**Product**
A collaborative palletizing cell, serving two pallets.

**Who needs it and why**
- Public supply depots for hospital goods and relief food, under a framework tender.
- Staff stack heavy cartons by hand above shoulder height, and get hurt.
- Depots repair their own equipment and may buy other grippers later.

**Work to be done**
- Carton: up to 20 kg, 400 x 300 x 300 mm, held one at a time.
- Pallets: 1200 x 1200 x 120 mm. Alternate layers are crossed, seven layers high (2220 mm with the pallet).
- One pallet is changed while the other fills.
- Rate: 4 cartons a minute with nobody near.
- A held carton must not fall if mains or compressed air fails.

**People and safety**
- No fence. Near people: at most 250 mm/s and 140 N of contact force.
- Safety functions to PL d. Sites may add their own area scanner.

**Site**
- Floor area with both pallets: at most 4.0 x 3.5 m. Floor anchors are allowed.
- Mass without pallets and cartons: at most 600 kg.
- The main unit is moved by hand pallet truck: forks 85 mm high when lowered, 540 mm over both.
- Indoors, dry, with card dust.

**Must connect to**
- A carton line that delivers at 660 mm above the floor, long side along the line.
- Mains 230 V, 3 kW, on a 16 A circuit; air at 6 bar.
- Grippers to ISO 9409-1-63-4-M6.

**Service**
- A depot technician replaces any powered joint whole, without dismantling its neighbours.

**Making**
- 200 cells a year, by a builder of packaging machines.
- Tooling must suit a few hundred pieces a year. The maker can't cut gears or grind guideways.

The designer's answer:

**What the brief asks of the machine**

The top carton's underside lies at 1920 mm. The farthest carton's middle lies 400 mm along and 1430 mm across from the cell's centre, a radius of 1485 mm. The load cases are 20 kg at full stretch, a drive at its peak, and loss of power or air with a carton in the air.

**Design decisions**

1. **One cabinet between the pallets.** A gantry would need posts round 3.2 m of pallets, in the way of the pallet trucks. A narrow cabinet 350 mm wide leaves each pallet open on its outer side. It stands on a base of 1635 x 750 mm and holds lift, electrics and air.

2. **Five joints and a lift.** Cartons stay upright, so a sixth joint has no work. A four-joint arm with levelling rods would also do, but its rods close like scissors beside people. The joints are swing, shoulder, elbow, wrist and tool roll.

3. **How lift and arm share the height.**
   - The wrist lies 373 mm above the cup lips. For the top carton it stands at 1920 + 300 + 373 = 2593 mm.
   - With the shoulder fixed at 1253 mm, the far corner needs 1.99 m of reach, and 2.2 m to pass 0.3 m above its place. Stretched level, an arm that long would ask at least 758 x 2.2 / 1.865 = 894 N m of a shoulder rated at 819.
   - A fixed shoulder at 1753 mm would reach, but every pick and set-down would then need several joints moving together. The lift makes these strokes straight, on one axis.
   - A 500 mm stroke brings the far corner to 1.70 m. Links of 980 and 885 mm give 1.865 m, which leaves almost 0.3 m to come in from above.

4. **Torque at the joints.** The payload alone asks 20 x 9.81 x 1.865 = 366 N m of the shoulder. With arm and gripper it is about 758 N m.

   | Joint | Needed, arm level, tool upright | Rated | Peak |
   |---|---|---|---|
   | Shoulder | 758 N m | 819 | 1100 |
   | Elbow | 295 N m | 396 | 650 |

   - Strain wave reducers of 160:1 are bought, with crossed rollers. The shoulder's motor gives 6.9 x 160 x 0.75 = 828 N m, so the reducer sets the rating.
   - The swing uses the same drive. Its rollers bear the overhang, a little over 758 N m, against 1030 N m running. The shoulder's peak of 1100 N m passes that for a moment, but stays far under the 2600 N m allowed at rest.
   - The shoulder's brake holds 12 x 160 = 1920 N m.
   - Wrist and roll each have the same small drive, rated at 108 N m.

5. **Light links.** The upper arm is aluminium tube of 115 x 3 mm, the forearm 95 x 2 mm. At the drives' peaks the plain tubes see 1100 N m / 28 800 mm³ = 38 MPa and 650 N m / 13 300 mm³ = 49 MPa. Welding would soften and warp them, so their ends are bonded. Two cross dowels at each end, reamed in one jig, keep the axes parallel. The stress at their holes, with fatigue, and the bonds' strength are yet to be worked out.

6. **Joints that come off whole.** Screws inside a housing would need access holes or an opened drive. At shoulder, wrist and roll a hub or plug enters a socket in the next housing instead. Eight countersunk screws hold it from outside and two dowels carry the torque. At the shoulder each 12 mm dowel takes 1100 / 0.148 = 7.4 kN, or 103 MPa on the hub's 6 mm flange. The hub is 7075-T6 aluminium, which yields at about 500 MPa. What the swing's peak asks of the eight screws is still to be calculated.

7. **A lift that stays straight and stays up.**
   - Column, arm and carton come to about 140 kg, or 1.4 kN. A 750 W servo, 2:1 belt and 10 mm screw give 2.4 x 2 x 2π / 0.010 = 3.0 kN before losses; the drive is rated at 2.5 kN and 250 mm/s.
   - The column is 140 mm square tube, 6 mm thick. Its four guide blocks stand 170 mm apart in height, so the overhang loads each by about 760 / 0.17 / 2 = 2.2 kN. They are rated at 38.7 kN.
   - The rails' frame is bolted from milled plates, because welds would pull the seats.
   - A 5 N m brake sits on the screw itself, which asks 1400 x 0.010 / 2π = 2.2 N m. The column stays up if the belt breaks.
   - On its lower buffers the column's cap is still 32 mm above the roof, with only soft foam between. A finger needs 25 mm, so the foam must give way to 7 mm; this is to be tried out.

8. **Gripping from above only.** A full layer leaves no gap for clamping jaws. The gripper has 63 bellows cups at 50 mm pitch, of which 35 lie wholly on a carton: 35 x 42 = 1470 N rated, against 196 N. Each cup has a valve that shuts when uncovered.

9. **Keeping hold when a supply fails.** The air valve latches and the ejector sucks without power, so a mains failure leaves the vacuum on. If the air fails, setting down should take about 4.4 s at full speed. At 250 mm/s the farthest way, 1.6 m up, 2.1 m across and 0.3 m down, takes 4.0 / 0.25 = 16 s. A 5 l receiver would give 5 x 2.5 bar = 12.5 l, which at 100 l/min is only 7.5 s. The receiver therefore holds 15 l, for 22.5 s. It is 230 mm across and 400 mm high, and is screwed to the inside of the cabinet's rear face.

10. **People beside the arm.** A two-channel safety board reads both encoders of each joint and limits speed, force and zone. Two contactors in series cut the arm's power. Two sockets in the rear face accept site scanners.

11. **Cables that survive the turning.** Air tube and loose cores run inside the arm. Rubber clamps hold the cores on each side of a joint, and the free length between takes the twist. A rotary elbow keeps twist out of the air tube. A hanging loop in the cabinet follows the lift.

12. **The conveyor.** Rollers at 110 mm pitch keep at least three under a carton. One motor roller in the middle drives the rest by round belts. A sliding guide holds cartons against the near rail.

**How it is made**

- Base, lift frame and cabinet: laser-cut steel, bent, welded or bolted; seats milled.
- Joint housings: sand-cast A356, machined. Swing and shoulder share one casting, 400 a year. The stubs have 1.2° of draft.
- Joint caps: moulded ABS, six per cell in four shapes, with walls of 2.5 to 3.5 mm.
- Shafts, hubs, tube ends and stem: turned.
- Bought: reducers, motors, brakes, encoders, rails, ball screw, rollers, cups, controls.

**Order of assembly**

1. Weld the base; fit feet and anchors.
2. Build the lift. Run it to both ends, tightening the screw's upper and lower supports in line with the nut. Bolt it to the deck.
3. Fit the electrics, then lower the cabinet over the column.
4. Fit the column's cap, top plate and cable duct.
5. Finish each joint on the bench, then join joints and links from the foot outward.
6. Thread cores and air tube; close the caps.
7. Fit gripper, covers and panels. Anchor the cell and place the conveyor.

For service, the ejector lifts out of the gripper once its air tube and lead are unplugged and four screws are out, and each cover on the cabinet's sides comes off alone.

**Check against the brief**

- 20 kg: not yet shown in torque at rest. The shoulder needs 758 of 819 N m with the tool upright, on estimated masses, and the spare 61 N m is only 3.3 kg at the wrist. Arm and gripper must be weighed before release. Speeding up draws on the peak of 1100 N m. Held out level, the carton's centre lies 0.52 m past the wrist, and tool and carton would ask about 880 N m of the shoulder and 120 N m of the wrist. Both are over their ratings, so the controller keeps the tool upright.
- Carton, pallets, seven crossed layers: met in reach; 1.70 m needed, 1.865 m available. At the top layer the upper arm passes close over the stack's near edge, so the controller fills that layer from its far side, and the path is to be tested.
- Changing one pallet while the other fills: met by the layout, at reduced speed without a scanner.
- 4 cartons a minute: to be tested. The lift's full stroke up and down takes 4 s and a half-turn out and back 3 s, of 15 s. Without a site scanner it is missed for the farthest cartons: they lie 2.1 m from the pick place, and both ways at 250 mm/s take 17 s, or 32 s with the rise to the top layer. Should each cell come with scanners, or will sites that need the full rate buy them?
- Carton held: one supply failing is covered on paper with the 15 l receiver, with times to be tested. If mains and air fail together the arm can't set down, and the carton drops after roughly 25 s. Missed for that case. A battery must drive the arm and its controls long enough to set down without the lift, and the main switch must cut it off too; its size is to be worked out.
- 250 mm/s, 140 N, PL d: provided for at the arm's joints, to be tested. Missed at the lift, which has a safe stop but no safe limit on its speed or force. It needs an encoder on the column, a two-channel load cell at the nut, where room must be made, and further inputs on the safety board, whose eight are taken. The board can then hold it to both limits; this is to be tested. No scanner is included.
- Floor area: met, 3.62 x 3.16 m.
- Mass: met on estimate. The pieces add up to about 530 kg, 70 kg under the limit. They overrun the design's budget of 460 kg, which must be reset or met with lighter pieces. To be weighed.
- Pallet truck: met on a level floor only, with pockets 90 mm high over forks of 85 mm, and 760 mm over both for forks of 540 mm. Balance on the forks is to be tested.
- Card dust: felt rings, foam seams and a filter fan; to be tested.
- Line at 660 mm: met; the rollers' tops lie at 635 + 25 = 660 mm. The guide has square ends, so the line must hand cartons over along the near rail.
- Mains: missed on paper by 26 W, until a limit in the arm controller is lowered. With everything at its rating at once the outputs would total 2000 + 750 + 350 = 3100 W before losses, against 3 kW. So the controller holds the arm's motors to 2000 W, and to 1400 W while the lift runs. Their brakes and logic take up to 48 x 1.5 = 72 W more. If 85% of the power gets through, the cell draws (1400 + 72 + 750 + 350) / 0.85 = 3026 W with the lift running and (2000 + 72 + 350) / 0.85 = 2849 W with it at rest. The limit of 1400 W must come down to 1300 W, which gives 2908 W. That of 2000 W must come down to 1900 W, because motors, brakes and logic share one supply rated at 2000 W. The draw is to be measured, and what the limits cost in time belongs to the test of the rate.
- Air at 6 bar: not shown yet. The ejector needs 4 bar at 100 l/min, which leaves 2 bar for valve, tube and rotary elbows; that loss is to be measured.
- Gripper flange: met in threads, dowel, 40 mm centring bore and outer diameter. At the joint's felt ring the flange is 100 mm across, and a gripper that centres on the standard's outer diameter wouldn't fit over that. Its lowest 10 mm are therefore turned down to the standard's 80 mm.
- Joint replacement: met for the structure at four joints; whatever hangs beyond a joint comes down first, still assembled. A dead swing joint may hold its stub over some of the arm foot's screws, and reaching them there is to be tested. Caps must come off to unplug the cores, and the time is to be tested.
- 200 a year and the maker's limits: met for gears and guideways, which are bought. Four cap moulds for 200 or 400 pieces a year each are not costed; whether they suit such numbers must be settled by price before release.

To the buyer: the model below doesn't yet show the lift's sensors with their inputs or the battery. No cell may be released before both are built in and, like the 15 l receiver, tested.

design.py (build123d, millimetres) builds the pieces and their assembly, and ends with product, the parts list, where each made piece names the folder of its shop programs. Its other words: bodies: what moves as one, the first standing still; joins: how the copies of a body hold; joints: a tree, each at 0 in the pose drawn; stops: copies that meet at the end of a range; couples: gears, screws, belts and cables; cables: drawn only; order: each copy with the way it comes from, and how far; show: about six seconds of the product at work; stands: false if it is held, hung or bolted down; mounted: what a wall, door or bench holds; carries: the load of its use; yearly: how many are made in a year; spec: the ratings, loads, sizes and flows of such a product; drives: what moves each axis; tools: tool points with their payload. Part 1 of 6:

FILE: design.py
"""Two-pallet cobot palletizer, 20 kg: a five-axis arm on a lifting column, with cabinet, base and roller conveyor."""

from collections import defaultdict
from functools import partial
from math import acos, asin, atan2, cos, degrees, dist, radians, sin, tan
from types import SimpleNamespace

from build123d import *


# ---------------------------------------------------------------- sizes: axes and links
LIFT_STROKE, OVERTRAVEL, FINAL_LIMIT = 500, 5, 2  # past each end of the stroke lie a limit switch and the buffers
SHOULDER_Z, UPPER_ARM, FOREARM = 1253, 980, 885
SWING_ANGLE, UPPER_ANGLE, FORE_ANGLE = 18, 58.5, -41  # from the conveyor's line; above level
UPPER_D, UPPER_WALL, FORE_D, FORE_WALL = 115, 3, 95, 2
SEAM, PILOT = 1.25, 2  # gap between a housing and the next link; depth of an output's pilot
FELT_T, FOAM_T = 1.5, 1.5  # seals before they are squeezed
FIT, SLIP, BOND, TIGHT, SNUG = 0.04, 0.08, 0.1, 0.02, 0.01  # on the diameter: pilots, spigots, bonded seats, press fits, ground journals
TUBE_BOND = 0.5  # on the diameter: the glue line takes up the scatter of drawn tube to EN 754-7
LEAD_PLAY = 0.15  # on the diameter of a pilot that only leads a link onto its dowels
DIAMOND_LAND, DIAMOND_WAIST = 0.25, 0.7  # as shares of a diamond pin's diameter
EASE = 0.5  # lead-in chamfers
STUB_DRAFT, CORE_R, CAP_DRAFT, CAP_WALL = 1.2, 2, 1, 2.5
RIB_ANGLES, RIB_W, RIB_DEPTH = range(-45, 46, 9), 6, 2.5

# ---------------------------------------------------------------- sizes: the three joint modules
# A housing's axis is z, with the output below and the cap above; its side outlet, the stub, points to +x.
# Rated is the lesser of the motor's torque x ratio x 0.75 and the reducer's average; peak is the drive's current limit.
# The motors are wound for 40 V at full speed, which leaves 8 V of the bus to drive the load. All from "pilot" on lies inside
LARGE = SimpleNamespace(
    name="Large", d=184, wall=6, low=93, top=114, rim=81, slope=15, cap_r=8, cap_m=4, cap_screw=12, lug_in=8,
    bulge=22, bulge_d=176, bulge_from=26, stub=98, stub_d=179,
    pilot=132, way=70, stub_end=25, bolt_pcd=152, bolt_m=8, bolt_screw=50, bolt_grip=36,
    hub=116, hub_l=19, hub_flange=164, hub_t=6, hub_turn=-15, hub_pin=(12, 20), hub_pin_pcd=148, lock_at=12, lock_angles=(45, 75, 105, 135), lock_m=8, lock_screw=45,
    recess=20, boss=20, flange=176, flange_t=14, flange_pcd=166, flange_n=12, flange_m=6, flange_screw=25, body=155, depth=50,
    out_d=132, out_pcd=96, out_n=12, out_m=8, out_screw=20, out_grip=10, pin_d=8, pin_pcd=96,
    in_bore=41, in_pcd=58, in_m=4, in_screw=35, journal=70, front_bearing=(85, 7), seal=(48, 4), strand=3.8, strand_r=9,
    casing=130, floor=8, floor_pcd=100, floor_m=5, stator=115, stack=40, coils=53, gap_d=87, rotor=72, land=2.8, core=4, notch=14,
    tail=45, flats=43, hollow=39, bearing=58, rear_t=10, brake=20, rear_m=4, rear_screw=35, tube=35, tube_bore=31, tube_body=38, tube_bearing=(44, 5),
    board=110, board_hole=38, post_r=48, carrier_t=6, board_screw=25, heat_screw=40, gap_r=72, lane=4.2, ratio=160, rated=819, peak=1100, speed=120,
    gear="45, 160 to 1, 819 N m on average, 1147 N m peak", rollers="147 across, tilting moment 1030 N m running and 2600 N m at rest", gear_grams=(6900, 1650, 800),
    motor="6.9 N m at 48 A, 19 N m peak, 48 V, up to 3200 rpm under load", motor_grams=(878, 370, 557), brake_nm=12, brake_grams=(1100, 150))
MEDIUM = SimpleNamespace(
    name="Medium", d=156, wall=5, low=73, top=91, rim=62, slope=15, cap_r=8, cap_m=4, cap_screw=12, lug_in=8,
    bulge=15, bulge_d=150, bulge_from=21, stub=83, stub_d=139,
    pilot=100, way=76, stub_end=19, bolt_pcd=119, bolt_m=6, bolt_screw=16, bolt_grip=5,
    recess=14, boss=18, flange=150, flange_t=10, flange_pcd=143, flange_n=16, flange_m=4, flange_screw=20, body=135, depth=40,
    out_d=112, out_pcd=92, out_n=12, out_m=6, out_screw=20, out_grip=9, pin_d=6, pin_pcd=74,
    in_bore=31, in_pcd=49, in_m=4, in_screw=30, journal=60, front_bearing=(75, 7), seal=(35, 4), strand=3.2, strand_r=7.5,
    casing=116, floor=7, floor_pcd=88, floor_m=4, stator=100, stack=21, coils=33, gap_d=75, rotor=62, land=2.5, core=3.2, notch=10,
    tail=35, flats=33, hollow=29, bearing=47, rear_t=9, brake=16, rear_m=4, rear_screw=30, tube=25, tube_bore=22, tube_body=28, tube_bearing=(32, 4),
    board=110, board_hole=38, post_r=48, carrier_t=6, board_screw=25, heat_screw=35, gap_r=66, lane=4.2, ratio=160, rated=396, peak=650, speed=150,
    gear="40, 160 to 1, 586 N m on average, 841 N m peak", rollers="126 across, tilting moment 730 N m running", gear_grams=(3800, 1130, 420),
    motor="3.3 N m at 29 A, 9.3 N m peak, 48 V, up to 4000 rpm under load", motor_grams=(357, 290, 233), brake_nm=5, brake_grams=(680, 90))
SMALL = SimpleNamespace(
    name="Small", d=104, wall=4, low=62, top=63, rim=55, slope=0, cap_r=3.5, cap_m=3, cap_screw=10, lug_in=7,
    bulge=0, stub=55, stub_d=100,
    way=34, stub_end=7, bolt_pcd=0,
    hub=76, hub_l=15, hub_flange=92, hub_t=3, hub_turn=0, hub_pin=(4, 10), hub_pin_pcd=84, lock_at=10, lock_angles=(54, 78, 102, 126), lock_m=5, lock_screw=20,
    recess=12, boss=13, flange=97, flange_t=8, flange_pcd=91, flange_n=12, flange_m=3, flange_screw=16, body=85, depth=29.5,
    out_d=58, out_pcd=46, out_n=6, out_m=5, out_screw=12, out_grip=5, pin_d=5, pin_pcd=46,
    in_bore=19, in_pcd=30.5, in_m=3, in_screw=25, journal=40, front_bearing=(50, 6), seal=(22, 3), strand=2.1, strand_r=4.8,
    casing=82, floor=6, floor_pcd=61, floor_m=3, stator=70, stack=12, coils=22, gap_d=51, rotor=40, land=2, core=1.6, notch=6,
    tail=20, flats=19, hollow=17, bearing=32, rear_t=8, brake=12, rear_m=3, rear_screw=25, tube=15, tube_bore=13, tube_body=16, tube_bearing=(21, 4),
    board=76, board_hole=18, post_r=32, carrier_t=4, board_screw=20, gap_r=44.3, lane=2.8, ratio=160, rated=108, peak=150, speed=180,
    gear="25, 160 to 1, 140 N m on average, 229 N m peak", rollers="70 across, tilting moment 170 N m running", gear_grams=(1000, 276, 160),
    motor="0.9 N m at 9.5 A, 2.5 N m peak, 48 V, up to 4800 rpm under load", motor_grams=(107, 110, 86), brake_nm=1.2, brake_grams=(260, 30))
# The upper arm's head has no drive: it is screwed to the elbow's output.
ELBOW = SimpleNamespace(**vars(MEDIUM) | dict(name="Elbow", wall=4, low=76, top=79, rim=70, slope=0, cap_r=4, bulge=0, stub=92, way=90, bolt_pcd=127, end_wall=13))
BOLT_ANGLES, BOLT_PIN_ANGLE = (30, 60, 90, 120, 150), 75  # on each side of a stub's face; none lies where the barrel's wall is thin
HUB_CUP, HUB_SLOT, HUB_RELIEF = 56, 40, 0.2  # the small hub is a cup, slotted to pass the motor and the cables
SHOULDER_T, NOSE_WALL, SEAL_UP, SEAL_LAND = 3, 2.5, 2.5, 0.1  # round the front bearing; the seal lies inside it, on a land that is ground this much under
INNER_SCREWS, BEARING_W, WAVE_ROOM, WAVE_T, BOARD_T, INPUT_GRIP, OUTPUT_BACK = 4, 7, 1.5, 0.4, 1.6, 6, -2.3
RING_T, RING_GAP, READER_T = 2, 0.5, 2  # encoder rings, their distance from the reader, its board
READER_H = RING_T + 2 * RING_GAP + READER_T
CARRIER_UP = READER_H + RING_T + 2 * RING_GAP
PAD_GAP, PAD_T, HEAT_POST_D, HEAT_ANGLE, HEAT_IN, FORK_SLOT = 1.5, 1.8, 20, 160, 16, 18  # the bridge's heat leaves by pad, carrier and posts to the ribs
POST_ANGLES, LEAD_ANGLE, BRAKE_LEAD_ANGLE, ENCODER_LEAD_ANGLE = (90, 210, 330), 180, 125, 270
WAY_D = 40  # the cables' way out of the upper arm's head
# Sockets on the boards: length along the radius, width, height
LARGE.bus_socket, LARGE.motor_socket, SMALL.bus_socket, SMALL.motor_socket, SIGNAL_SOCKET = (20, 18, 14), (11, 21, 8), (14, 11, 9), (7, 11, 4), (5, 9, 4)
LARGE.bus_pin, LARGE.bus_pitch, LARGE.motor_pin, LARGE.motor_pitch = 3.6, 8, 3, 6.5
SMALL.bus_pin, SMALL.bus_pitch, SMALL.motor_pin, SMALL.motor_pitch = 2, 5.6, 1.6, 3.5
LARGE.bus_x, LARGE.bus_z, SMALL.bus_x, SMALL.bus_z, TUBE_SOCKET_ANGLE = 36, 11, 22, 6.5, 55
PIN_TAIL, TAIL_POCKET, LARGE.pocket_w, SMALL.pocket_w = 2.5, 2.5, 10, 6  # soldered pins stand under the board, over pockets in the carrier
LARGE.bridge_x, LARGE.pad, SMALL.bridge_x, SMALL.pad = -34.5, (20, 44), -22, (14, 30)
BRANCH_AT, TOOL_SOCKET_ANGLE, TOOL_SOCKET_R = (44, -13), 95, 12  # the large board's fused socket for the wrist; the small board's socket for the tool
AIR_D, BUS_D, AIR_LANE = 6, 8.5, -4.2  # in the arm the bus runs as three strands of loose cores, round the air tube
UNION_D, UNION_LEGS, UNION_Z, UNION_ANGLE = 7, (16, 9), 9.2, -19  # the rotary elbow: its legs down and sideways, its place over the board
STRANDS, STRAND_SPREAD, STRAND_ANGLE = (-1, 0, 1), 40, 70
CLAMP_IN, CLAMP_T, GROMMET_LIP = 10, 8, 1  # rubber grips the cables in a wire tube's output end, and again in the board

for s in (LARGE, MEDIUM, SMALL):  # heights in a drive, from the seat of its reducer's flange
    s.seat = s.recess - s.low
    s.out_z = -(s.recess + SEAM + PILOT)
    s.in_z = s.depth + s.floor
    s.front_z = s.in_z - SHOULDER_T - s.front_bearing[1]
    s.in_d, s.nose_d, s.front_way = s.journal + 3, s.front_bearing[0] + 2 * NOSE_WALL, s.front_bearing[0] - 5
    s.seal_z = s.front_z + SEAL_UP
    s.land_end = s.seal_z + s.seal[1] + 2
    s.in_head_z = s.front_z + s.in_screw - INPUT_GRIP
    s.stack_z = s.in_z + 1.5 + (s.coils - s.stack) / 2
    s.rear_z = s.in_z + s.coils + 5
    s.brake_z = s.rear_z + s.rear_t
    s.bearing_z, s.flats_z = s.rear_z - PILOT, s.brake_z + RING_GAP
    s.reader_z = s.brake_z + s.brake
    s.tail_end = s.reader_z + RING_GAP + RING_T
    s.scale_z, s.carrier_z = s.reader_z + READER_H + RING_GAP, s.reader_z + CARRIER_UP
    s.board_z = s.carrier_z + s.carrier_t + PAD_GAP
    s.tube_end = s.carrier_z + s.tube_bearing[1]
    s.rear_r = (s.casing + s.stator) / 4
    s.lead_r = (s.stator + s.gap_d) / 4

UPPER_SIDE = LARGE.stub + SEAM + LARGE.low  # how far each link lies beside the swing axis
FORE_SIDE = UPPER_SIDE - ELBOW.low - SEAM - MEDIUM.low
TOOL_SIDE = FORE_SIDE + SMALL.low + SEAM + SMALL.stub
ADAPTER_L, ADAPTER_FLOOR, COLLAR_D, COLLAR_T, ROOT_T, TIP_T = 44, 6, 144, 12, 11, 3
PLUG_L, PLUG_WALL = 40, 4
CROSS_PIN, CROSS_PIN_AT, PLUG_PIN_L, ADAPTER_PIN_L, STEM_PIN_L = 6, 20, 8, 32, 18  # two dowels clock and lock each bonded end
UPPER_TUBE_L = UPPER_ARM - LARGE.stub - ADAPTER_FLOOR - ELBOW.stub - COLLAR_T
FORE_TUBE_L = FOREARM - MEDIUM.stub - SMALL.stub - ROOT_T - TIP_T

# ---------------------------------------------------------------- sizes: tool
TOOL_D, TOOL_T, TOOL_PCD, TOOL_PILOT = 100, 23, 63, 40  # threads, dowel and pilot of ISO 9409-1-63-4-M6
TOOL_END = (80, 10)  # diameter, height: some grippers centre on the standard's outer diameter
STEM_D, STEM_BORE, STEM_L, STEM_PCD, STEM_SOCKET = 38, 30, 183, 50, 25
STEM_HEAD, STEM_NECK, STEM_FOOT = (76, 14), (66, 17), (64, 14)  # diameter, height
STEM_SCREW_TURN, LEAD_GROOVE = 22.5, (10, 7)  # air tube and tool lead leave the stem by a groove under the mount
STEM_PIN_Z = -STEM_HEAD[1] - STEM_NECK[1] / 2
MOUNT_W, MOUNT_T, MOUNT_PITCH, MOUNT_PILOT = 140, 12, 125, 36
MOUNT_SLOT, MOUNT_SLOT_AT = (66, 24), 49
GRIP_L, GRIP_W, GRIP_TOP, GRIP_BOTTOM, BAR_H, BAR_T, GASKET_GAP = 450, 340, 3, 4, 25, 10, 1
CHAMBER_H = BAR_H + 2 * GASKET_GAP
GRIP_H = GRIP_TOP + CHAMBER_H + GRIP_BOTTOM
CUPS, CUP_PITCH, CUP_D, CUP_H, CUP_HEX, CUP_THREAD = (9, 7), 50, 40, 58, 5, 9.73  # G1/8
LONG_BAR_SCREWS, SHORT_BAR_SCREWS = (-215, -105, 0, 105, 215), (-110, 0, 110)
CORNER_SCREW_IN, CORNER_SCREW_Z = (18, 43), (-6, 6)  # from the chamber's corner
CLEAT, CLEAT_H, CLEAT_T, CLEAT_SCREW_IN = (50, 25), 20, 3, 16
POCKET_H, POCKET_R, POCKET_DEPTH = 18, 6, 7  # in the bars, toward the chamber
LONG_BAR_POCKETS, SHORT_BAR_POCKETS = ((-137, 48), (-52.5, 90), (52.5, 90), (137, 48)), ((-55, 94), (55, 94))  # middle and length
MOUNT_POSTS = [(x * MOUNT_PITCH / 2, y * MOUNT_PITCH / 2) for x in (-1, 1) for y in (-1, 1)]
SPAN_X, SPAN_Y, HATCH_SCREW_X, CUP_BORE = 150, 75, 28, 2  # posts bear the vacuum
SPAN_POSTS = [(SPAN_X, y) for y in (-SPAN_Y, SPAN_Y)]
HATCH_POSTS = [(x - SPAN_X, y) for x in (-HATCH_SCREW_X, HATCH_SCREW_X) for y in (-SPAN_Y, SPAN_Y)]
# The ejector hangs under a hatch on the side away from the console, and lifts out with it; its own x runs across the gripper
HATCH, EJECTOR, EJECTOR_PLAY = (190, 72, 5), (165, 40, 19), 2
HATCH_AT = Pos(-SPAN_X, 0, 0) * Rot(0, 0, -90)
INLET_X, PLUG_X, EXHAUST_X, PORT_D, PORT_Z, PORT_REACH = -30, -55, 50, 17, 11, 16
EJECTOR_SCREWS = [(x, y) for x in (-74, 74) for y in (-12, 12)]

# ---------------------------------------------------------------- sizes: base
BASE_X, BASE_W, DECK_Z, DECK_T, BASE_CLEAR = (-665, 970), 750, 150, 10, 5
SIDE_T, END_T = 6, 10
WEB_H = DECK_Z - DECK_T - BASE_CLEAR
FORK_X, FORK_W, FORK_H = (-80, 380), 300, 90
RIB_X, FOOT_BLOCK, FOOT_BLOCK_Z = (-330, 90, 210, 630), (90, 90, 15), 70
ANCHOR_Y, ANCHOR_W, ANCHOR_H, ANCHOR_T, ANCHOR_FOOT, ANCHOR_BLOCK_T = 277, 100, 127, 8, 108, 25
ANCHOR_SCREWS, ANCHOR_SLOT = [(y, z) for y in (-29, 29) for z in (53, 93)], 17
INLET_Z, INLET_D, LABEL_HOLES = 81, 32.5, [(y, z) for y in (-20, 20) for z in (41, 109, 133)]
DECK_HOLES = ((880, -70), (-560, -70))  # mains; pallet sensors
DECK_HOLE, SENSOR_HOLE, EYE_HOLE, RIVET_NUT_D = 18, 14, 8.5, 7
CONDUIT_D, CONDUIT_WALL, CONDUIT_Y, CONDUIT_Z, CONDUIT_X = 25, 2, -70, 122, (RIB_X[0] - 15, RIB_X[-1] + 15)  # over the fork pockets
RIB_WINDOW, RIB_WINDOW_AT, EARTH_AT = (150, 70, 15), (185, 65), ((445, 90), (890, 60))
STOP_X, STOP_Z, STOP_L, STOP_H, STOP_W, STOP_WALL, STOP_PLATE_T = -606, 58, 600, 100, 50, 5, 8
STOP_FOOT, STOP_FOOT_T, STOP_ANCHORS = (120, 90), STOP_Z - STOP_H // 2, [(95, -25), (95, 25)]  # it stands under the far end, on two M12 floor anchors
STOP_SCREWS, STOP_SENSOR = [(16, -28), (16, 28)], 65  # the sensor faces the pallet's corner block

# ---------------------------------------------------------------- sizes: lift
COLUMN_W, COLUMN_WALL, COLUMN_R, COLUMN_Z = 140, 6, 12, (180, 1023)
PLATE_T = 15
LIFT_FOOT_X, LIFT_FOOT_W = (-200, 300), 330
LIFT_BOLTS = [(x, 135) for x in (-170, -80, 10)] + [(x, y) for x in (190, 270) for y in (-140, 0, 140)] + [(-170, 20), (-120, -45)]  # none lies under the column
LIFT_Z = DECK_Z + PLATE_T
RAIL_Y, RAIL_L, RAIL_W, RAIL_H, RAIL_PITCH, RAIL_SEAT = 100, 780, 28, 26, 80, 1
BLOCK_H, BLOCK_W, BLOCK_L, BLOCK_PITCH, BLOCK_Z = 45, 60, 97.4, 40, (230, 400)
CARRIAGE_W, CARRIAGE_Z, BLOCK_SEAT, BLOCK_SEAT_Y = 270, (180, 450), 3, 69
RAIL_X = COLUMN_W / 2 + PLATE_T - BLOCK_SEAT + BLOCK_H
RAIL_Z = LIFT_Z + 10 + RAIL_L / 2
BACK_W, BACK_H, BACK_T = 250, 800, 20
BACK_X = RAIL_X - RAIL_SEAT
GUSSET_Y, GUSSET_T, GUSSET_FOOT, GUSSET_H, GUSSET_TIP = 68, 15, 145, 740, 25
GUSSET_WINDOWS, GUSSET_RIM, GUSSET_HOLES = ((45, 235), (265, 480)), 24, [(45, 250), (30, 530)]  # the holes hold it on the mill
# Back and gussets stand on milled edges, and are screwed to each other and to the foot: no weld pulls the rails' seats
BACK_SCREWS, BACK_PINS, GUSSET_SOLE_SCREWS, GUSSET_SCREWS, FRAME_SUNK = (-110, -45, 45, 110), (-80, 80), (50, 120), range(60, 701, 160), 8.5
HEAD_Z, HEAD_SCREWS = LIFT_Z + BACK_H, (-70, 0, 70)
SWITCH_X, SWITCH_L = COLUMN_W / 2 + PLATE_T + 2, 72  # half the sensing range from the carriage
SWITCH_Z, TIE_HOLES = (195, 935), [(x, y) for x in (-30, 30) for y in (60, 290, 510, 740)]
FLAG_W, FLAG_Z = 40, (SWITCH_Z[0] + FINAL_LIMIT, SWITCH_Z[1] - LIFT_STROKE - FINAL_LIMIT)  # the edges of the carriage that trip the switches
BUFFER_X, BUFFER_Y, BUFFER_D, BUFFER_H = 83, 40, 20, CARRIAGE_Z[0] - OVERTRAVEL - LIFT_Z
FLOAT_HOLE, FLOAT_SINK = 10.5, 16  # bridge and head are set in line with the nut at each end of its travel, then tightened
SCREW_BRAKE_D, SCREW_BRAKE_H, SCREW_BRAKE_PCD, BRAKE_HUB_D, BRAKE_KEY_W = 87, 36, 72, 32, 6
SCREW_BRAKE_Z = HEAD_Z - SCREW_BRAKE_H
BRAKE_KEY_Z = SCREW_BRAKE_Z + 14
SCREW_Y, SCREW_D, SCREW_LEAD, JOURNAL_D, PULLEY_SEAT, HEAD_BEARING = -118, 25, 10, 20, 17, 42
NUT_D, NUT_L, NUT_FLANGE, NUT_FLANGE_T, NUT_PCD, NUT_ANGLES = 40, 85, 62, 12, 51, (0, 45, 135, 180, 225, 315)
SHELF_Z, SHELF_H, SHELF_X, SHELF_Y = 300, 50, (-36, COLUMN_W / 2), (-36, 44)  # it is screwed to the carriage's back, between the blocks
SHELF_SCREWS, SHELF_PINS = ([(y, z) for y in ys for z in (10, SHELF_H - 10)] for ys in ((-7, 33), (13,)))
BRIDGE_Z, SUPPORT_T, SUPPORT_D, SUPPORT_PCD = 231, 22, 57, 70
BRIDGE_POSTS, MOTOR_POSTS = [(x, y) for x in (-50, 50) for y in (-37, 37)], [(x, y) for x in (-54, 49) for y in (-35, 35)]  # all outside the belt
POST_D, POST_WALL, BRIDGE_W, MOTOR_PLATE_Z, MOTOR_PLATE_T = 16, 3.5, 92, 202, 10
PULLEY_TEETH, BELT_PITCH, BELT_W, BELT_Z, MOTOR_X = (40, 20), 5, 15, 182, -124
KEY_W, KEY_L, KEY_SUNK, KEY_Z = 5, 20, {5: 3, 6: 3.5}, BELT_Z + 5  # DIN 6885
MOTOR_W, MOTOR_PILOT, MOTOR_PCD, MOTOR_SHAFT = 80, 70, 90, 16
CAP_W, CAP_Z, CAP_SOCKET, CAP_PLAY, CAP_SCREWS, CAP_BOLTS = 160, (1024, 1050), 14, 0.4, (-45, 45), 90
TOP_W, TOP_T, TONGUE_X, TONGUE_W = 190, 30, -205, 116
FOOT_W, FOOT_T, FOOT_TOP, FOOT_PITCH, FOOT_ROOM, FOOT_PORT_Z, DOWEL_Y = 188, 25, 15, 150, 130, 38, 78
FOOT_SIDE_HOLES = [(-27, 7), (-27, 17)]
FOOT_Z = CAP_Z[1] + TOP_T
FOOT_H = SHOULDER_Z - LARGE.low - SEAM - FOOT_Z
DUCT_X, DUCT_Z, DUCT_HOLES = (-210, -118), (470, FOOT_Z), [(-166, 1002), (-166, 1026)]  # no hole passes the roof's edge
WINDOW_X, WINDOW = -158, (60, 76, 12)  # the cable way in the top plate
HOOD_X, HOOD_Z = (-275, -99), (1042, 1128)
HOOD_LID, HOOD_LID_SCREWS, HOOD_WINDOW = (168, 114, 3), (150, 96), (124, 76, 8)
HOOD_SCREWS = [(x, z) for x in (-195, -155) for z in (1058, 1072)]
WIPER_H, WIPER_GAP, WIPER_HOLES, WIPER_HOLE = 23, 1.5, (-20, 0, 20), 6.5
DUCT_PLAY = 3  # round the duct where it passes the roof

# ---------------------------------------------------------------- sizes: cabinet
SKIN, BEND_R, FRAME_T = 2, 2, 3
CAB_X, CAB_W, ROOF_Z, SEAM_Z, SEAM_W = (-652, 957), 350, 985, 800, 6
CONSOLE_KNEE, CONSOLE_Z, CONSOLE_KNEE_R = 545, 835, 60
REAR_KNEE, REAR_Z, REAR_KNEE_R = -385, 900, 400
CONSOLE_SLOPE = degrees(atan2(ROOF_Z - CONSOLE_Z, CAB_X[1] - CONSOLE_KNEE))
BAND_L, BAND_PROUD, BAND_LAP, BAND_FOOT = 450, 13, 15, 28
TAB_X, TAB_W, TAB_L, TAB_T = (-150, 150), 30, 22, 5
PANEL_Z, PANEL_WRAP, REAR_PANEL_X, PANEL_EDGE = (160, SEAM_Z - SEAM_W / 2), 15, -620, 228
PANEL_MID = sum(PANEL_Z) / 2
FRONT_PANEL_SCREWS = [(258, PANEL_MID + z) for z in (-140, 140)]
PANEL_STUDS, STUD_SLIDE, STUD_HOLE = [(915, PANEL_MID + z) for z in (-250, 250)], 10, 12.5
REAR_PANEL_SCREWS, REAR_PANEL_STUDS = ([(x, z) for x in (-600, -248) for z in zs] for zs in ((220, 620), (770,)))
FRAME_WINDOWS, FRAME_WINDOW_Z = ((-575, -275), (-190, 190), (290, 885)), (200, 765)
SILL_X, SILL_L, SILL_W, SILL_PITCH = (-430, 640), 350, 30, 270
GRILLE_AT, GRILLE_W, GRILLE_CUT, GRILLE_PITCH, GRILLE_DEPTH, FAN_T = (340, 889), 148, 124, 134, 20, 25
SADDLE_AT, SADDLE_D, GLAND_Z, GLAND_Y = (-290, 790), 45, 240, (-20, 105, 140)
GRIP_STRIP_Z, GRIP_STRIP_W, LOOP_X, TWIN_GLAND = 700, 50, SADDLE_AT[0] + SADDLE_D / 2 + 4.5, 25  # the fixed end of the arm's cables
KEY_SWITCH_AT, GUARD_SOCKET_Y, GUARD_SOCKET_Z = (125, 830), 125, (400, 440)  # in the rear face
TANK_D, TANK_Z, TANK_OFF, TANK_FEET, TANK_INLET = 230, (420, 820), 10, [(y, z) for y in (-55, 55) for z in (500, 710)], 40  # inside the rear face
TANK_X = CAB_X[0] + SKIN + TANK_OFF + TANK_D / 2
BOND_Z, BOND_L = 730, 12  # earth studs
BOND_X = {"Console panel": (320, 240), "Band side": (160, 240), "Rear panel": (-310, -232)}  # on the cover, on the frame
LAMP_X, CONFIRM_X, LAMP_Y, BUTTON_HOLE = 355, 430, 110, 22.5
SCREEN_AT, SCREEN_L, SCREEN_W, SCREEN_RIM = 228, 222, 280, 14  # down the slope from the knee
GLASS_L, GLASS_W, GLASS_Z, GLASS_ROOM, GLASS_BED = 186, 244, 7, 1.2, 1
BUTTON_AT, BUTTON_Y, ISOLATOR_Z = 395, (-120, -60, 0, 60, 120), 712
END_FOOT, END_SCREWS, FRAME_Z = 32, (-100, 100), 815
RACK_X, RACK_Y, RACK_Z, RACK_T, RACK_FOOT, RACK_BOLTS = (335, 835), 48, 790, 5, 48, (375, 585, 795)
# Units on the mounting plate: side (-1 toward the operator's panel), middle x and z, width, height, depth
UNITS = {"Arm controller": (-1, 500, 640, 280, 190, 130), "Line controller": (-1, 500, 440, 280, 130, 100),
         "Arm supply": (-1, 500, 280, 280, 110, 85), "Lift amplifier": (-1, 750, 620, 70, 170, 150),
         "Braking shunt": (-1, 750, 340, 70, 180, 45), "Control supply": (1, 450, 360, 160, 100, 40),
         "Mains filter": (1, 660, 360, 100, 90, 50)}
UNIT_LUG_T, DIN_AT, DIN_L = 1.5, (585, 525), 470
DIN_UNITS = {"Fuse row": (54, [385]), "Terminal row": (52, [445]), "Safety relay": (45, [500]), "Contactor": (54, [555, 612]), "Bus breaker": (36, [670]),
             "Breaker": (36, [725]), "Roller card": (36, [780])}  # width, places
AIR_UNITS = {"Filter regulator": (-560, 60, 50, 50, 150), "Air valve": (-450, 60, 70, 24, 60)}  # x, y, length, width, height

# ---------------------------------------------------------------- sizes: conveyor, pallets
BELTWAY_X, BELTWAY_Y, BELTWAY_W, BELTWAY_Z = (-2520, -680), -205, 390, 700
BEAM_W, BEAM_H, BEAM_WALL, BEAM_R = 40, 170, 3, 4
ROLLERS, ROLLER_X, ROLLER_PITCH, ROLLER_Z, ROLLER_D, AXLE_D = 16, -760, 110, 635, 50, 12
GROOVE_D, GROOVE_Y, CORD_D, DRIVEN = 40, (160, 176), 4, 7  # the motor roller lies in the middle of the row
STAND_X, LEG_W, LEG_WALL, LEG_R, SHOE_T, TIE_W, TIE_Z = (-2460, -860), 40, 3, 5, 6, 30, (180, 440)
SPLICE_SCREWS = [(0, -90), (0, -45), (-24, 22), (24, 22)]  # from the top of the leg
GUIDE_X, GUIDE_Y, GUIDE_Z, GUIDE_H, GUIDE_T, BACKING = (-2200, -900), -45, 750, 60, 12, (1400, 40, 8)
GUIDE_POST_X, GUIDE_POST_D, GUIDE_POST_H, GUIDE_ROD_L, GUIDE_SCREWS = (-1790, -1170), 25, 80, 220, (-560, -190, 190, 560)
EYE_LEAD_X, EYE_LEAD_Y, EYE_LEAD_Z = -972, -30, 560
EYE_X, EYE_Z, EYE_W, EYE_ARM, EYE_ARM_Z, EYE_ARM_SCREWS = -1000, 750, 26, 116, (660, 688), [(-96, 676), (-40, 676)]
TIE_RODS, TIE_ROD_D = [(-2490, 645), *[(x, z) for x in (-2020, -1475) for z in (545, 645)]], 16
BEAM_LINE_Z, BEAM_LINE, JOINER_SCREWS = 664, (3, 0.6), [(-2505, 682), (-2475, 682)]  # a groove along each rail; screws that join the rails to the line before
AXLE_FLATS, AXLE_OUT, SLEEVE_D, SLEEVE_WALL, TORQUE_PLATE, TORQUE_SCREWS = 10, 18, 20, 3.5, (72, 30, 4), (-26, 26)  # at the motor roller
END_STOP_X, END_STOP_Z, END_STOP_SCREWS = (-727, -682), (610, 695), [(-712, 630), (-712, 675)]
PALLET, PALLET_H, PALLET_DECK, PALLET_FEET, PALLET_Y = 1200, 120, 38, ((-525, 150), (0, 300), (525, 150)), 980
CARTON = (400, 300, 300)

# ---------------------------------------------------------------- standard sizes and common features
PITCH = {3: 0.5, 4: 0.7, 5: 0.8, 6: 1, 8: 1.25, 10: 1.5, 12: 1.75, 16: 2}
CLEAR = {3: 3.4, 4: 4.5, 5: 5.5, 6: 6.6, 8: 9, 10: 11, 12: 13.5}
HEAD = {3: 5.5, 4: 7, 5: 8.5, 6: 10, 8: 13, 10: 16, 12: 18}
SINK = {3: 6.2, 4: 8, 5: 10, 6: 11, 8: 14, 10: 18, 12: 20}
KEY = {3: 2.5, 4: 3, 5: 4, 6: 5, 8: 6, 10: 8, 12: 10}
UP, DOWN = (Align.CENTER, Align.CENTER, Align.MIN), (Align.CENTER, Align.CENTER, Align.MAX)
FLIP = Rot(180, 0, 0)


def facing(at, way, x=None):
    """A place whose z points along way."""
    return Plane(origin=at, z_dir=way, x_dir=x or ((0, 1, 0) if abs(Vector(way).normalized().X) > 0.9 else (1, 0, 0))).location


def circle_of(pcd, count, z=0, start=0):
    return [Rot(0, 0, start + 360 * k / count) * Pos(pcd / 2, 0, z) for k in range(count)]


def square_of(pitch, z=0):
    return [Pos(x * pitch / 2, y * pitch / 2, z) for x in (-1, 1) for y in (-1, 1)]


def flipped(places):
    return [place * FLIP for place in places]


def drill(places, d, depth):
    with Locations(*places):
        Cylinder(d / 2, depth, align=DOWN, mode=Mode.SUBTRACT)


def tap(places, m, depth):
    """A blind tapped hole with the drill's run-out below it."""
    drill(places, m, depth)
    drill(places, round(m - PITCH[m], 1), depth + 2 * PITCH[m])


def ream(places, d, depth):
    """A blind dowel hole with the drill's point below it."""
    drill(places, d, depth)
    with Locations(*[place * Pos(0, 0, -depth) for place in places]):
        Cone(0, d / 2 - 0.1, 0.3 * (d - 0.2), align=DOWN, mode=Mode.SUBTRACT)


def counterbore(places, m, sunk, depth):
    drill(places, CLEAR[m], depth)
    drill(places, SINK[m], sunk)


def countersink(places, m, depth, above=0):
    drill(places, CLEAR[m], depth)
    with Locations(*[place * Pos(0, 0, above) for place in places]):
        Cone(CLEAR[m] / 2, 1.12 * m + above, 1.12 * m + above - CLEAR[m] / 2, align=DOWN, mode=Mode.SUBTRACT)


def ring(outer, inner, z0, z1, mode=Mode.ADD):
    with BuildSketch(Plane.XY.offset(z0)) as section:
        Circle(outer / 2)
        if inner:
            Circle(inner / 2, mode=Mode.SUBTRACT)
    extrude(section.sketch, z1 - z0, mode=mode)


def block(xs, ys, zs, mode=Mode.ADD):
    with Locations((min(xs), min(ys), min(zs))):
        Box(*(max(v) - min(v) for v in (xs, ys, zs)), align=Align.MIN, mode=mode)


def both(size):
    return (-size / 2, size / 2)


def eased(points):
    """The (diameter, z) corners of a turned section, anticlockwise, as (radius, z) with every outer corner chamfered."""
    corners, out = [Vector(d / 2, z) for d, z in points], []
    for before, corner, after in zip(corners[-1:] + corners, corners, corners[1:] + corners[:1]):
        a, b = corner - before, after - corner
        size = min(EASE, a.length / 4, b.length / 4)
        outer = a.normalized().cross(b.normalized()).Z > 0.9 and corner.X > 0
        out += [corner - a.normalized() * size, corner + b.normalized() * size] if outer else [corner]
    return [(round(p.X, 3), round(p.Y, 3)) for p in out]


def turn(section, mode=Mode.ADD):
    with BuildSketch(Plane.XZ) as half:
        Polygon(*section, align=None)
    revolve(half.sketch, Axis.Z, mode=mode)


def outline(plane, points, radii=()):
    """A polygon; radii rounds its corners, in their order."""
    with BuildSketch(plane) as shape:
        Polygon(*points, align=None)
        for point, r in zip(points, radii):
            if r:
                fillet(shape.vertices().sort_by_distance(point)[0], r)
    return shape.sketch


def folded(plane, line, t, radii):
    """The section of a bent sheet: line is one face, the metal lies to its left, radii are the inside radii."""
    points = [Vector(p) for p in line]
    ways = [(b - a).normalized() for a, b in zip(points, points[1:])]
    lefts = [Vector(-w.Y, w.X) for w in ways]
    other = [p + (a + b) * (t / (1 + a.dot(b))) for p, a, b in zip(points, lefts[:1] + lefts, lefts + lefts[-1:])]
    turns_left = [a.cross(b).Z > 0 for a, b in zip(ways, ways[1:])]
    near = [0, *(r + t * left for r, left in zip(radii, turns_left)), 0]
    far = [0, *(r + t * (not left) for r, left in zip(radii, turns_left)), 0]
    return outline(plane, [(p.X, p.Y) for p in points + other[::-1]], near + far[::-1])


def tube_of(outer, wall, length):
    with BuildPart() as tube:
        ring(outer, outer - 2 * wall, 0, length)
    return tube.part


def hexagon(across_flats, bore, z0, z1):
    with BuildSketch(Plane.XY.offset(z0)) as section:
        RegularPolygon(across_flats / 2, 6, major_radius=False)
        if bore:
            Circle(bore / 2, mode=Mode.SUBTRACT)
    extrude(section.sketch, z1 - z0)


def box_section(w, h, wall, r, plane=Plane.XY):
    with BuildSketch(plane) as section:
        RectangleRounded(w, h, r)
        RectangleRounded(w - 2 * wall, h - 2 * wall, r - wall, mode=Mode.SUBTRACT)
    return section.sketch


# ---------------------------------------------------------------- joint housings and caps
def egg(s, z, inset=0):
    """A housing's section: its barrel, drawn out into the bulge opposite the stub."""
    r = s.d / 2 - inset
    with BuildSketch(Plane.XY.offset(z)) as section:
        if s.bulge:
            r2, lean = s.bulge_d / 2 - inset, asin((s.d - s.bulge_d) / 2 / s.bulge)
            a, b = (-r * sin(lean), r * cos(lean)), (-s.bulge - r2 * sin(lean), r2 * cos(lean))
            with BuildLine():
                ThreePointArc((a[0], -a[1]), (r, 0), a)
                Line(a, b)
                ThreePointArc(b, (-s.bulge - r2, 0), (b[0], -b[1]))
                Line((b[0], -b[1]), (a[0], -a[1]))
            make_face()
        else:
            Circle(r)
    return section.sketch


def flutes(s, z, depth, wider=0):
    """The grooves between the cooling ribs; their flanks open toward the mould."""
    with BuildSketch(Plane.XY.offset(z)) as grooves:
        for angle in map(radians, RIB_ANGLES):
            x, y = -s.bulge - s.bulge_d / 2 * cos(angle), s.bulge_d / 2 * sin(angle)
            half, lean, root = RIB_W / 2 * cos(angle) + wider, tan(angle), x + depth / cos(angle)
            Polygon((root + half * lean, y + half), (root - 12, y + half + 1), (root - 12, y - half - 1), (root - half * lean, y - half), align=None)
    return grooves.sketch


def rim_plane(s, above=0):
    return Plane(origin=(0, 0, s.rim + above), x_dir=(cos(radians(s.slope)), 0, sin(radians(s.slope))), z_dir=(-sin(radians(s.slope)), 0, cos(radians(s.slope))))


def lugs(s):
    """Where the cap's four screws meet the rim."""
    centre, r, angle = (-s.bulge, s.bulge_d / 2, 120) if s.bulge else (0, s.d / 2, 140)
    spots = [((s.d / 2 - s.lug_in) * cos(radians(40)), (s.d / 2 - s.lug_in) * sin(radians(40))),
             (centre + (r - s.lug_in) * cos(radians(angle)), (r - s.lug_in) * sin(radians(angle)))]
    return [Pos(x, side * y, s.rim + x * tan(radians(s.slope))) for x, y in spots for side in (1, -1)]


def stub_face(s):
    return facing((s.stub, 0, 0), (1, 0, 0), (0, 0, 1))


def stub_bolts(s, z=0):
    """The screws that draw a link's flange onto a stub's face."""
    return [Rot(0, 0, side * a) * Pos(s.bolt_pcd / 2, 0, z) for a in BOLT_ANGLES for side in (1, -1)]


def stub_pins(s, z=0):
    """The two dowels in a stub's face."""
    return output_pins(s, z) if s is LARGE else circle_of(s.bolt_pcd, 2, z, BOLT_PIN_ANGLE)


def hub_pins(s, z):
    """The two dowels that carry the torque between a hub and its socket."""
    return circle_of(s.hub_pin_pcd, 2, z, 90)


def lock_screws(s, r):
    """The screws that hold a hub in its socket lie flush in the stub's sides, where a straight driver reaches them"""
    return [Rot(0, 0, side * a) * facing((r, 0, -s.lock_at), (1, 0, 0)) for a in s.lock_angles for side in (1, -1)]


def heat_lugs(s):
    """Where the two heat posts stand on the rim, behind the ribs."""
    if not s.bulge:
        return []
    r = s.bulge_d / 2 - HEAT_IN
    x, y = r * cos(radians(HEAT_ANGLE)) - s.bulge, r * sin(radians(HEAT_ANGLE))
    return [Pos(x, side * y, s.rim + x * tan(radians(s.slope))) for side in (1, -1)]


def housing_skin(s, bottom, top, reach):
    """The outside of a housing between two heights, with its stub out to reach."""
    with BuildPart() as skin:
        ring(s.d, 0, bottom, top)
        if s.bulge:
            start = s.bulge_from - s.low
            extrude(egg(s, start), top - start)
            extrude(flutes(s, start - 1, RIB_DEPTH), top - start + 2, mode=Mode.SUBTRACT)
            with BuildSketch(Plane.XZ):  # the bulge runs out in a slope
                Polygon((0, start - 1), (-s.d, start - 1), (-s.d, start + 14), align=None)
            run_out = extrude(amount=s.d, both=True, mode=Mode.PRIVATE)
            add(run_out, mode=Mode.SUBTRACT)
            ring(s.d, 0, bottom, top)
        flare = tan(radians(STUB_DRAFT))
        with Locations(facing((0, 0, 0), (1, 0, 0), (0, 0, -1))):
            Cone(s.stub_d / 2 + flare * s.stub, s.stub_d / 2 + flare * (s.stub - reach), reach, align=UP)
    return skin.part


def housing_room(s, top, stock=0):
    """The cored hollow above the reducer's seat, with the way through the stub's end wall; stock is left there for the mill."""
    floor, along_stub = s.end_wall - s.low if s is ELBOW else s.seat + s.boss, facing((0, 0, 0), (1, 0, 0), (0, 0, -1))
    with BuildPart() as room:
        with Locations(along_stub):
            Cylinder(s.way / 2 - stock, s.stub + 25, align=UP)
            if s is not SMALL:
                Cylinder(s.stub_d / 2 - s.wall - 3, s.stub - s.stub_end, align=UP)
        block((-1, s.stub), both(s.d), (-s.d, floor + 2), mode=Mode.SUBTRACT)
        barrel = extrude(egg(s, floor, s.wall + (RIB_DEPTH / 2 if s.bulge else 0)), top - floor, mode=Mode.PRIVATE)
        add(barrel.fillet(CORE_R, barrel.edges().group_by(Axis.Z)[0]))
        for places, r, depth in ((lugs(s), s.lug_in - 2, 4 * s.cap_m), (heat_lugs(s), HEAT_POST_D / 2 + 1, 12)):
            for lug in places:
                with Locations(lug * Pos(0, 0, -depth)):
                    Cylinder(r, top, align=UP, mode=Mode.SUBTRACT)
                    Cone(1, r, r + 2, align=DOWN, mode=Mode.SUBTRACT)
    return room.part


def socket_depth(s):
    return max(s.stub_end + 3.5, s.hub_l + 1)


def housing(s, socket=False):
    """Its stub has a face for a link's flange, or a socket for a hub."""
    skin, room = housing_skin(s, -s.low, s.top, s.stub), housing_room(s, s.top + 1)
    with BuildPart() as body:
        add(skin)
        add(room, mode=Mode.SUBTRACT)
        split(bisect_by=rim_plane(s), keep=Keep.BOTTOM)
        if s is ELBOW:
            output_seat(s, facing((0, 0, -s.low), (0, 0, -1)), s.end_wall, WAY_D)
        else:
            ring(s.flange + 0.5, 0, -s.low, s.seat, Mode.SUBTRACT)
            ring(s.body + FIT, 0, s.seat, s.seat + s.boss + 1, Mode.SUBTRACT)
            tap(flipped(flange_holes(s, s.seat)), s.flange_m, s.flange_screw - s.flange_t + 2)
        face = stub_face(s)
        if socket:
            drill([face], s.hub_flange + 0.5, s.hub_t)
            drill([face], s.hub + SLIP, socket_depth(s))
            drill([face * p for p in hub_pins(s, -s.hub_t)], s.hub_pin[0] - TIGHT, s.hub_pin[1] - s.hub_t)
            countersink([face * p for p in lock_screws(s, s.stub_d / 2)], s.lock_m, (s.stub_d - s.hub) / 2 + 1, 0.5)
        else:
            drill([face], s.pilot + FIT, PILOT)
            drill([face * p for p in stub_pins(s)], s.pin_d + 0.02, s.pin_d + (PILOT + 1 if s is LARGE else 1))
            tap([face * p for p in stub_bolts(s)], s.bolt_m, s.bolt_screw - s.bolt_grip + 2 * PITCH[s.bolt_m])
        if s.bulge:
            tap([lug * Pos(0, 0, 1) for lug in heat_lugs(s)], 5, 16)
        tap([lug * Pos(0, 0, 1) for lug in lugs(s)], s.cap_m, 2.5 * s.cap_m + 2)
    return body.part


def flange_holes(s, z):
    return circle_of(s.flange_pcd, s.flange_n, z, 180 / s.flange_n)


def output_holes(s, z):
    return flipped(circle_of(s.out_pcd, s.out_n, z, 180 / s.out_n))


def output_pins(s, z):
    """Two dowels, between the screws."""
    return circle_of(s.pin_pcd, 2, z, 360 / s.out_n)


def output_seat(s, face, thickness, way):
    """Pilot, cable way, dowel holes and screw holes of a link that is screwed to a reducer's output."""
    drill([face], s.out_d + FIT, PILOT)
    drill([face], way, thickness)
    drill([face * p for p in output_pins(s, 0)], s.pin_d + 0.02, thickness)
    counterbore([face * p for p in output_holes(s, -thickness)], s.out_m, thickness - PILOT - s.out_grip, thickness)


def cap_body(s, wall=0):
    """A cap as a solid; with wall, the room inside it."""
    bottom = s.rim - (s.d / 2 + s.bulge) * tan(radians(s.slope)) - 3
    draft = (s.top - wall - bottom) * tan(radians(CAP_DRAFT))
    inset = wall + (1 if wall and s.bulge else 0)
    with BuildPart() as body:
        extrude(egg(s, bottom, inset), s.top - wall - bottom, taper=CAP_DRAFT)
        fillet(body.faces().sort_by(Axis.Z)[-1].edges(), s.cap_r - wall)
        if s.bulge and not wall:
            ends = (flutes(s, bottom - 1, 1, -0.4), flutes(s, s.top + 1, 1 + draft, 0.7 * draft - 0.4))
            for low, high in zip(*(grooves.faces().sort_by(Axis.Y) for grooves in ends)):
                loft([low, high], ruled=True, mode=Mode.SUBTRACT)
        if wall:
            for lug in lugs(s):
                with Locations((lug.position.X, lug.position.Y, bottom - 1)):
                    Cone(SINK[s.cap_m] / 2 + 1.5, SINK[s.cap_m] / 2 + 1.5 + 0.6 * draft, s.top - bottom + 1, align=UP, mode=Mode.SUBTRACT)
    return body.part


def cap_seat(s):
    """Height of a cap screw's head above the rim."""
    return s.cap_screw - 2 * s.cap_m - 1 + (1 if s.slope else 0)


def cap_wells(s):
    """The screw wells of a cap."""
    with BuildPart() as wells:
        for lug in lugs(s):
            height = s.top + 1 - lug.position.Z - cap_seat(s)
            with Locations(lug * Pos(0, 0, cap_seat(s))):
                Cone(SINK[s.cap_m] / 2 - 0.2, SINK[s.cap_m] / 2 - 0.2 + height * tan(radians(0.6)), height, align=UP)
                Cone(CLEAR[s.cap_m] / 2 - 0.1, CLEAR[s.cap_m] / 2, cap_seat(s) + 2, align=DOWN)
    return wells.part


def cap(s):
    outside, inside, wells = cap_body(s), cap_body(s, CAP_WALL), cap_wells(s)
    with BuildPart() as shell:
        add(outside)
        add(inside, mode=Mode.SUBTRACT)
        split(bisect_by=rim_plane(s), keep=Keep.TOP)
        add(wells, mode=Mode.SUBTRACT)
    return shell.part


def seam_ring(s):
    with BuildPart() as seal:  # the next link squeezes it into the seam and turns on it
        ring(s.d - 0.5, s.flange + 0.5, 0, FELT_T)
    return seal.part


# ---------------------------------------------------------------- a joint's drive
def casing_section(s):
    """Its nose holds the front bearing, and centres it in the reducer."""
    coil_room, seat, nose = s.stator - 2 * s.land + 1.6, s.front_bearing[0] + SNUG, s.nose_d - FIT
    tip, shoulder = s.front_z + 0.3, s.in_z - SHOULDER_T
    return eased([(seat, tip), (nose, tip), (nose, s.depth), (s.casing, s.depth), (s.casing, s.rear_z), (s.stator + FIT, s.rear_z), (s.stator + FIT, s.stack_z),
                  (coil_room, s.stack_z), (coil_room, s.in_z), (s.front_way, s.in_z), (s.front_way, shoulder), (seat, shoulder)])


def casing(s):
    with BuildPart() as cup:
        turn(casing_section(s))
        counterbore(circle_of(s.floor_pcd, INNER_SCREWS, s.in_z, 45), s.floor_m, s.floor_m, s.floor)
        tap(circle_of(2 * s.rear_r, INNER_SCREWS, s.rear_z, 45), s.rear_m, s.rear_screw - s.rear_t - s.brake + s.rear_m + 1)
    return cup.part

def rotor_shaft_section(s, grinding_stock=0):
    """The front bearing's inner ring is shut in between its shoulder and the wave generator's hub."""
    seat, tail, journal = s.rotor - FIT, s.tail + TIGHT + 2 * grinding_stock, s.journal + TIGHT + 2 * grinding_stock
    rotor_z, step_z, shoulder, seal_top = s.stack_z - 2, s.stack_z + s.stack + 2, s.in_z - SHOULDER_T, s.seal_z + s.seal[1]
    return eased([(s.seal[0], s.front_z), (journal, s.front_z), (journal, shoulder), (s.in_d, shoulder), *[(s.in_d, s.in_z), (s.rotor + 3, s.in_z)] * (s.rotor > s.journal),
                  (s.rotor + 3, rotor_z), (seat, rotor_z), (seat, step_z), (s.tail + 3.4, step_z), (s.tail + 3.4, s.bearing_z), (tail, s.bearing_z), (tail, s.tail_end),
                  (s.hollow, s.tail_end), (s.hollow, seal_top), (s.seal[0], seal_top)])


def rotor_shaft(s):
    step_z = s.stack_z + s.stack + 2
    with BuildPart() as shaft:
        turn(rotor_shaft_section(s))
        counterbore(circle_of(s.in_pcd, INNER_SCREWS, step_z), s.in_m, step_z - s.in_head_z, step_z - s.front_z)
        for side in (-1, 1):  # two flats drive the brake's hub
            block(both(s.tail), (side * s.flats / 2, side * s.tail), (s.flats_z, s.tail_end), Mode.SUBTRACT)
    return shaft.part


def rear_flange_section(s):
    low, shoulder = s.bearing_z, s.bearing_z + BEARING_W + WAVE_ROOM
    seat = s.bearing + TIGHT  # the outer ring slides in it, against the wave washer
    return eased([(seat, low), (s.stator, low), (s.stator, s.rear_z), (s.casing, s.rear_z), (s.casing, s.brake_z),
                  (s.bearing - 6, s.brake_z), (s.bearing - 6, shoulder), (seat, shoulder)])


def lead_notch(s, z, depth):
    """Open to the rim, so that the motor's leads are laid in with their plug on."""
    with BuildSketch(Plane.XY.offset(z).rotated((0, 0, LEAD_ANGLE))) as notch:
        with Locations((s.lead_r + s.casing / 4, 0)):
            SlotCenterToCenter(s.casing / 2, s.notch)
    extrude(notch.sketch, -depth, mode=Mode.SUBTRACT)


def rear_flange(s):
    with BuildPart() as flange:
        turn(rear_flange_section(s))
        drill(circle_of(2 * s.rear_r, INNER_SCREWS, s.brake_z, 45), CLEAR[s.rear_m], s.rear_t)
        lead_notch(s, s.brake_z, s.rear_t + PILOT)
    return flange.part


def wave_washer(s):
    wave, turns = (WAVE_ROOM + 0.3 - WAVE_T) / 2, [radians(a) for a in range(0, 360, 10)]
    edges = [Edge.make_spline([(d / 2 * cos(a), d / 2 * sin(a), wave * cos(3 * a) + (WAVE_ROOM - WAVE_T) / 2) for a in turns], periodic=True) for d in (s.bearing - 5.6, s.bearing - 0.4)]
    with BuildPart() as washer:  # 0.3 taller than its room
        extrude(Face.make_surface_from_curves(*edges), WAVE_T, dir=(0, 0, 1))
    return washer.part


def shaft_seal(s):
    (outside, width), bore = s.seal, s.tube_body
    r, heel = outside / 2 + 0.1, (outside + 2 * bore) / 6
    with BuildPart() as seal:  # its lip faces the gear's grease, and keeps it from brake and encoders
        turn([(r, 0), (r, width), (heel, width), (bore / 2 - 0.3, 0.8), (bore / 2 + 0.4, 0.2), (heel + 0.4, width - 1), (r - 0.9, width - 1), (r - 0.9, 0)])
    return seal.part


def wire_tube_section(s, grinding_stock=0):
    """One shoulder stands on the reducer's output, the other bears the encoder ring and the tube's bearing. The shaft seal runs on the land between."""
    seat, land, lead = s.tube + TIGHT + 2 * grinding_stock, s.tube_body - SEAL_LAND, 0.3
    ground = [(s.tube_body, OUTPUT_BACK + EASE)] if grinding_stock else [(land, OUTPUT_BACK + EASE), (land, s.land_end), (s.tube_body, s.land_end)]
    corners = [(s.tube_bore, s.out_z), (s.tube - 2 * lead, s.out_z), (s.tube, s.out_z + lead), (s.tube, OUTPUT_BACK), (s.tube_body - 2 * EASE, OUTPUT_BACK), *ground,
               (s.tube_body, s.scale_z), (seat, s.scale_z), (seat, s.tube_end - lead), (seat - 2 * lead, s.tube_end), (s.tube_bore, s.tube_end)]
    return [(d / 2, z) for d, z in dict.fromkeys(corners)]


def wire_tube(s):
    with BuildPart() as tube:
        turn(wire_tube_section(s))
    return tube.part


def posts(s, z):
    return [Rot(0, 0, a) * Pos(s.post_r, 0, z) for a in POST_ANGLES]


def at_rim(s, angle, z=0):
    """A socket near a board's edge; its plug goes in from outside."""
    return Rot(0, 0, angle) * Pos(s.post_r - 1, 0, z)


def bus_sockets(s):
    """The first faces the wire tube, the second the stub."""
    return [Pos(0, s.lane, BOARD_T) * Rot(0, 0, TUBE_SOCKET_ANGLE) * Pos(s.bus_x, 0, 0), Pos(s.bus_x, s.bus_socket[1] / 2 + 1, BOARD_T)]


def extra_socket(s):
    """The large board's fused branch, and the small board's socket for the tool."""
    return Pos(0, s.lane, BOARD_T) * Rot(0, 0, TOOL_SOCKET_ANGLE) * Pos(TOOL_SOCKET_R, 0, 0) if s is SMALL else Pos(*BRANCH_AT, BOARD_T)


def socket(size, pin_d=0, pins=()):
    """pins: where its soldered pins stand across it."""
    with BuildPart() as body:  # with its keyed plug in it
        Box(*size, align=UP)
        chamfer(body.edges().filter_by(Axis.X).group_by(Axis.Z)[-1].sort_by(Axis.Y)[-1], size[2] / 4)
        for y in pins:
            with Locations((0, y, 0)):
                Cylinder(pin_d / 2 - 0.1, BOARD_T + PIN_TAIL, align=DOWN)
    return body.part


def bus_pins(s):
    return s.bus_pin, both(s.bus_pitch)


def motor_pins(s):
    return s.motor_pin, (-s.motor_pitch, 0, s.motor_pitch)


def pin_rows(s):
    """The through-hole sockets of a board: place, width of the pocket under it, holes' diameter, the pins' places across."""
    rows = [*[(place, s.pocket_w, *bus_pins(s)) for place in bus_sockets(s)], (at_rim(s, LEAD_ANGLE, BOARD_T), s.pocket_w, *motor_pins(s))]
    return rows + [(extra_socket(s), SMALL.pocket_w, *bus_pins(SMALL))] * (s is LARGE)


def board_of(s):
    return SMALL if s is SMALL else LARGE


def drive_board(s):
    with BuildPart() as board:
        ring(s.board, s.board_hole, 0, BOARD_T)
        drill(posts(s, BOARD_T), 3.2, BOARD_T)
        for place, _, d, pins in pin_rows(s):
            drill([place * Pos(0, y, 0) for y in pins], d, BOARD_T)
    return board.part
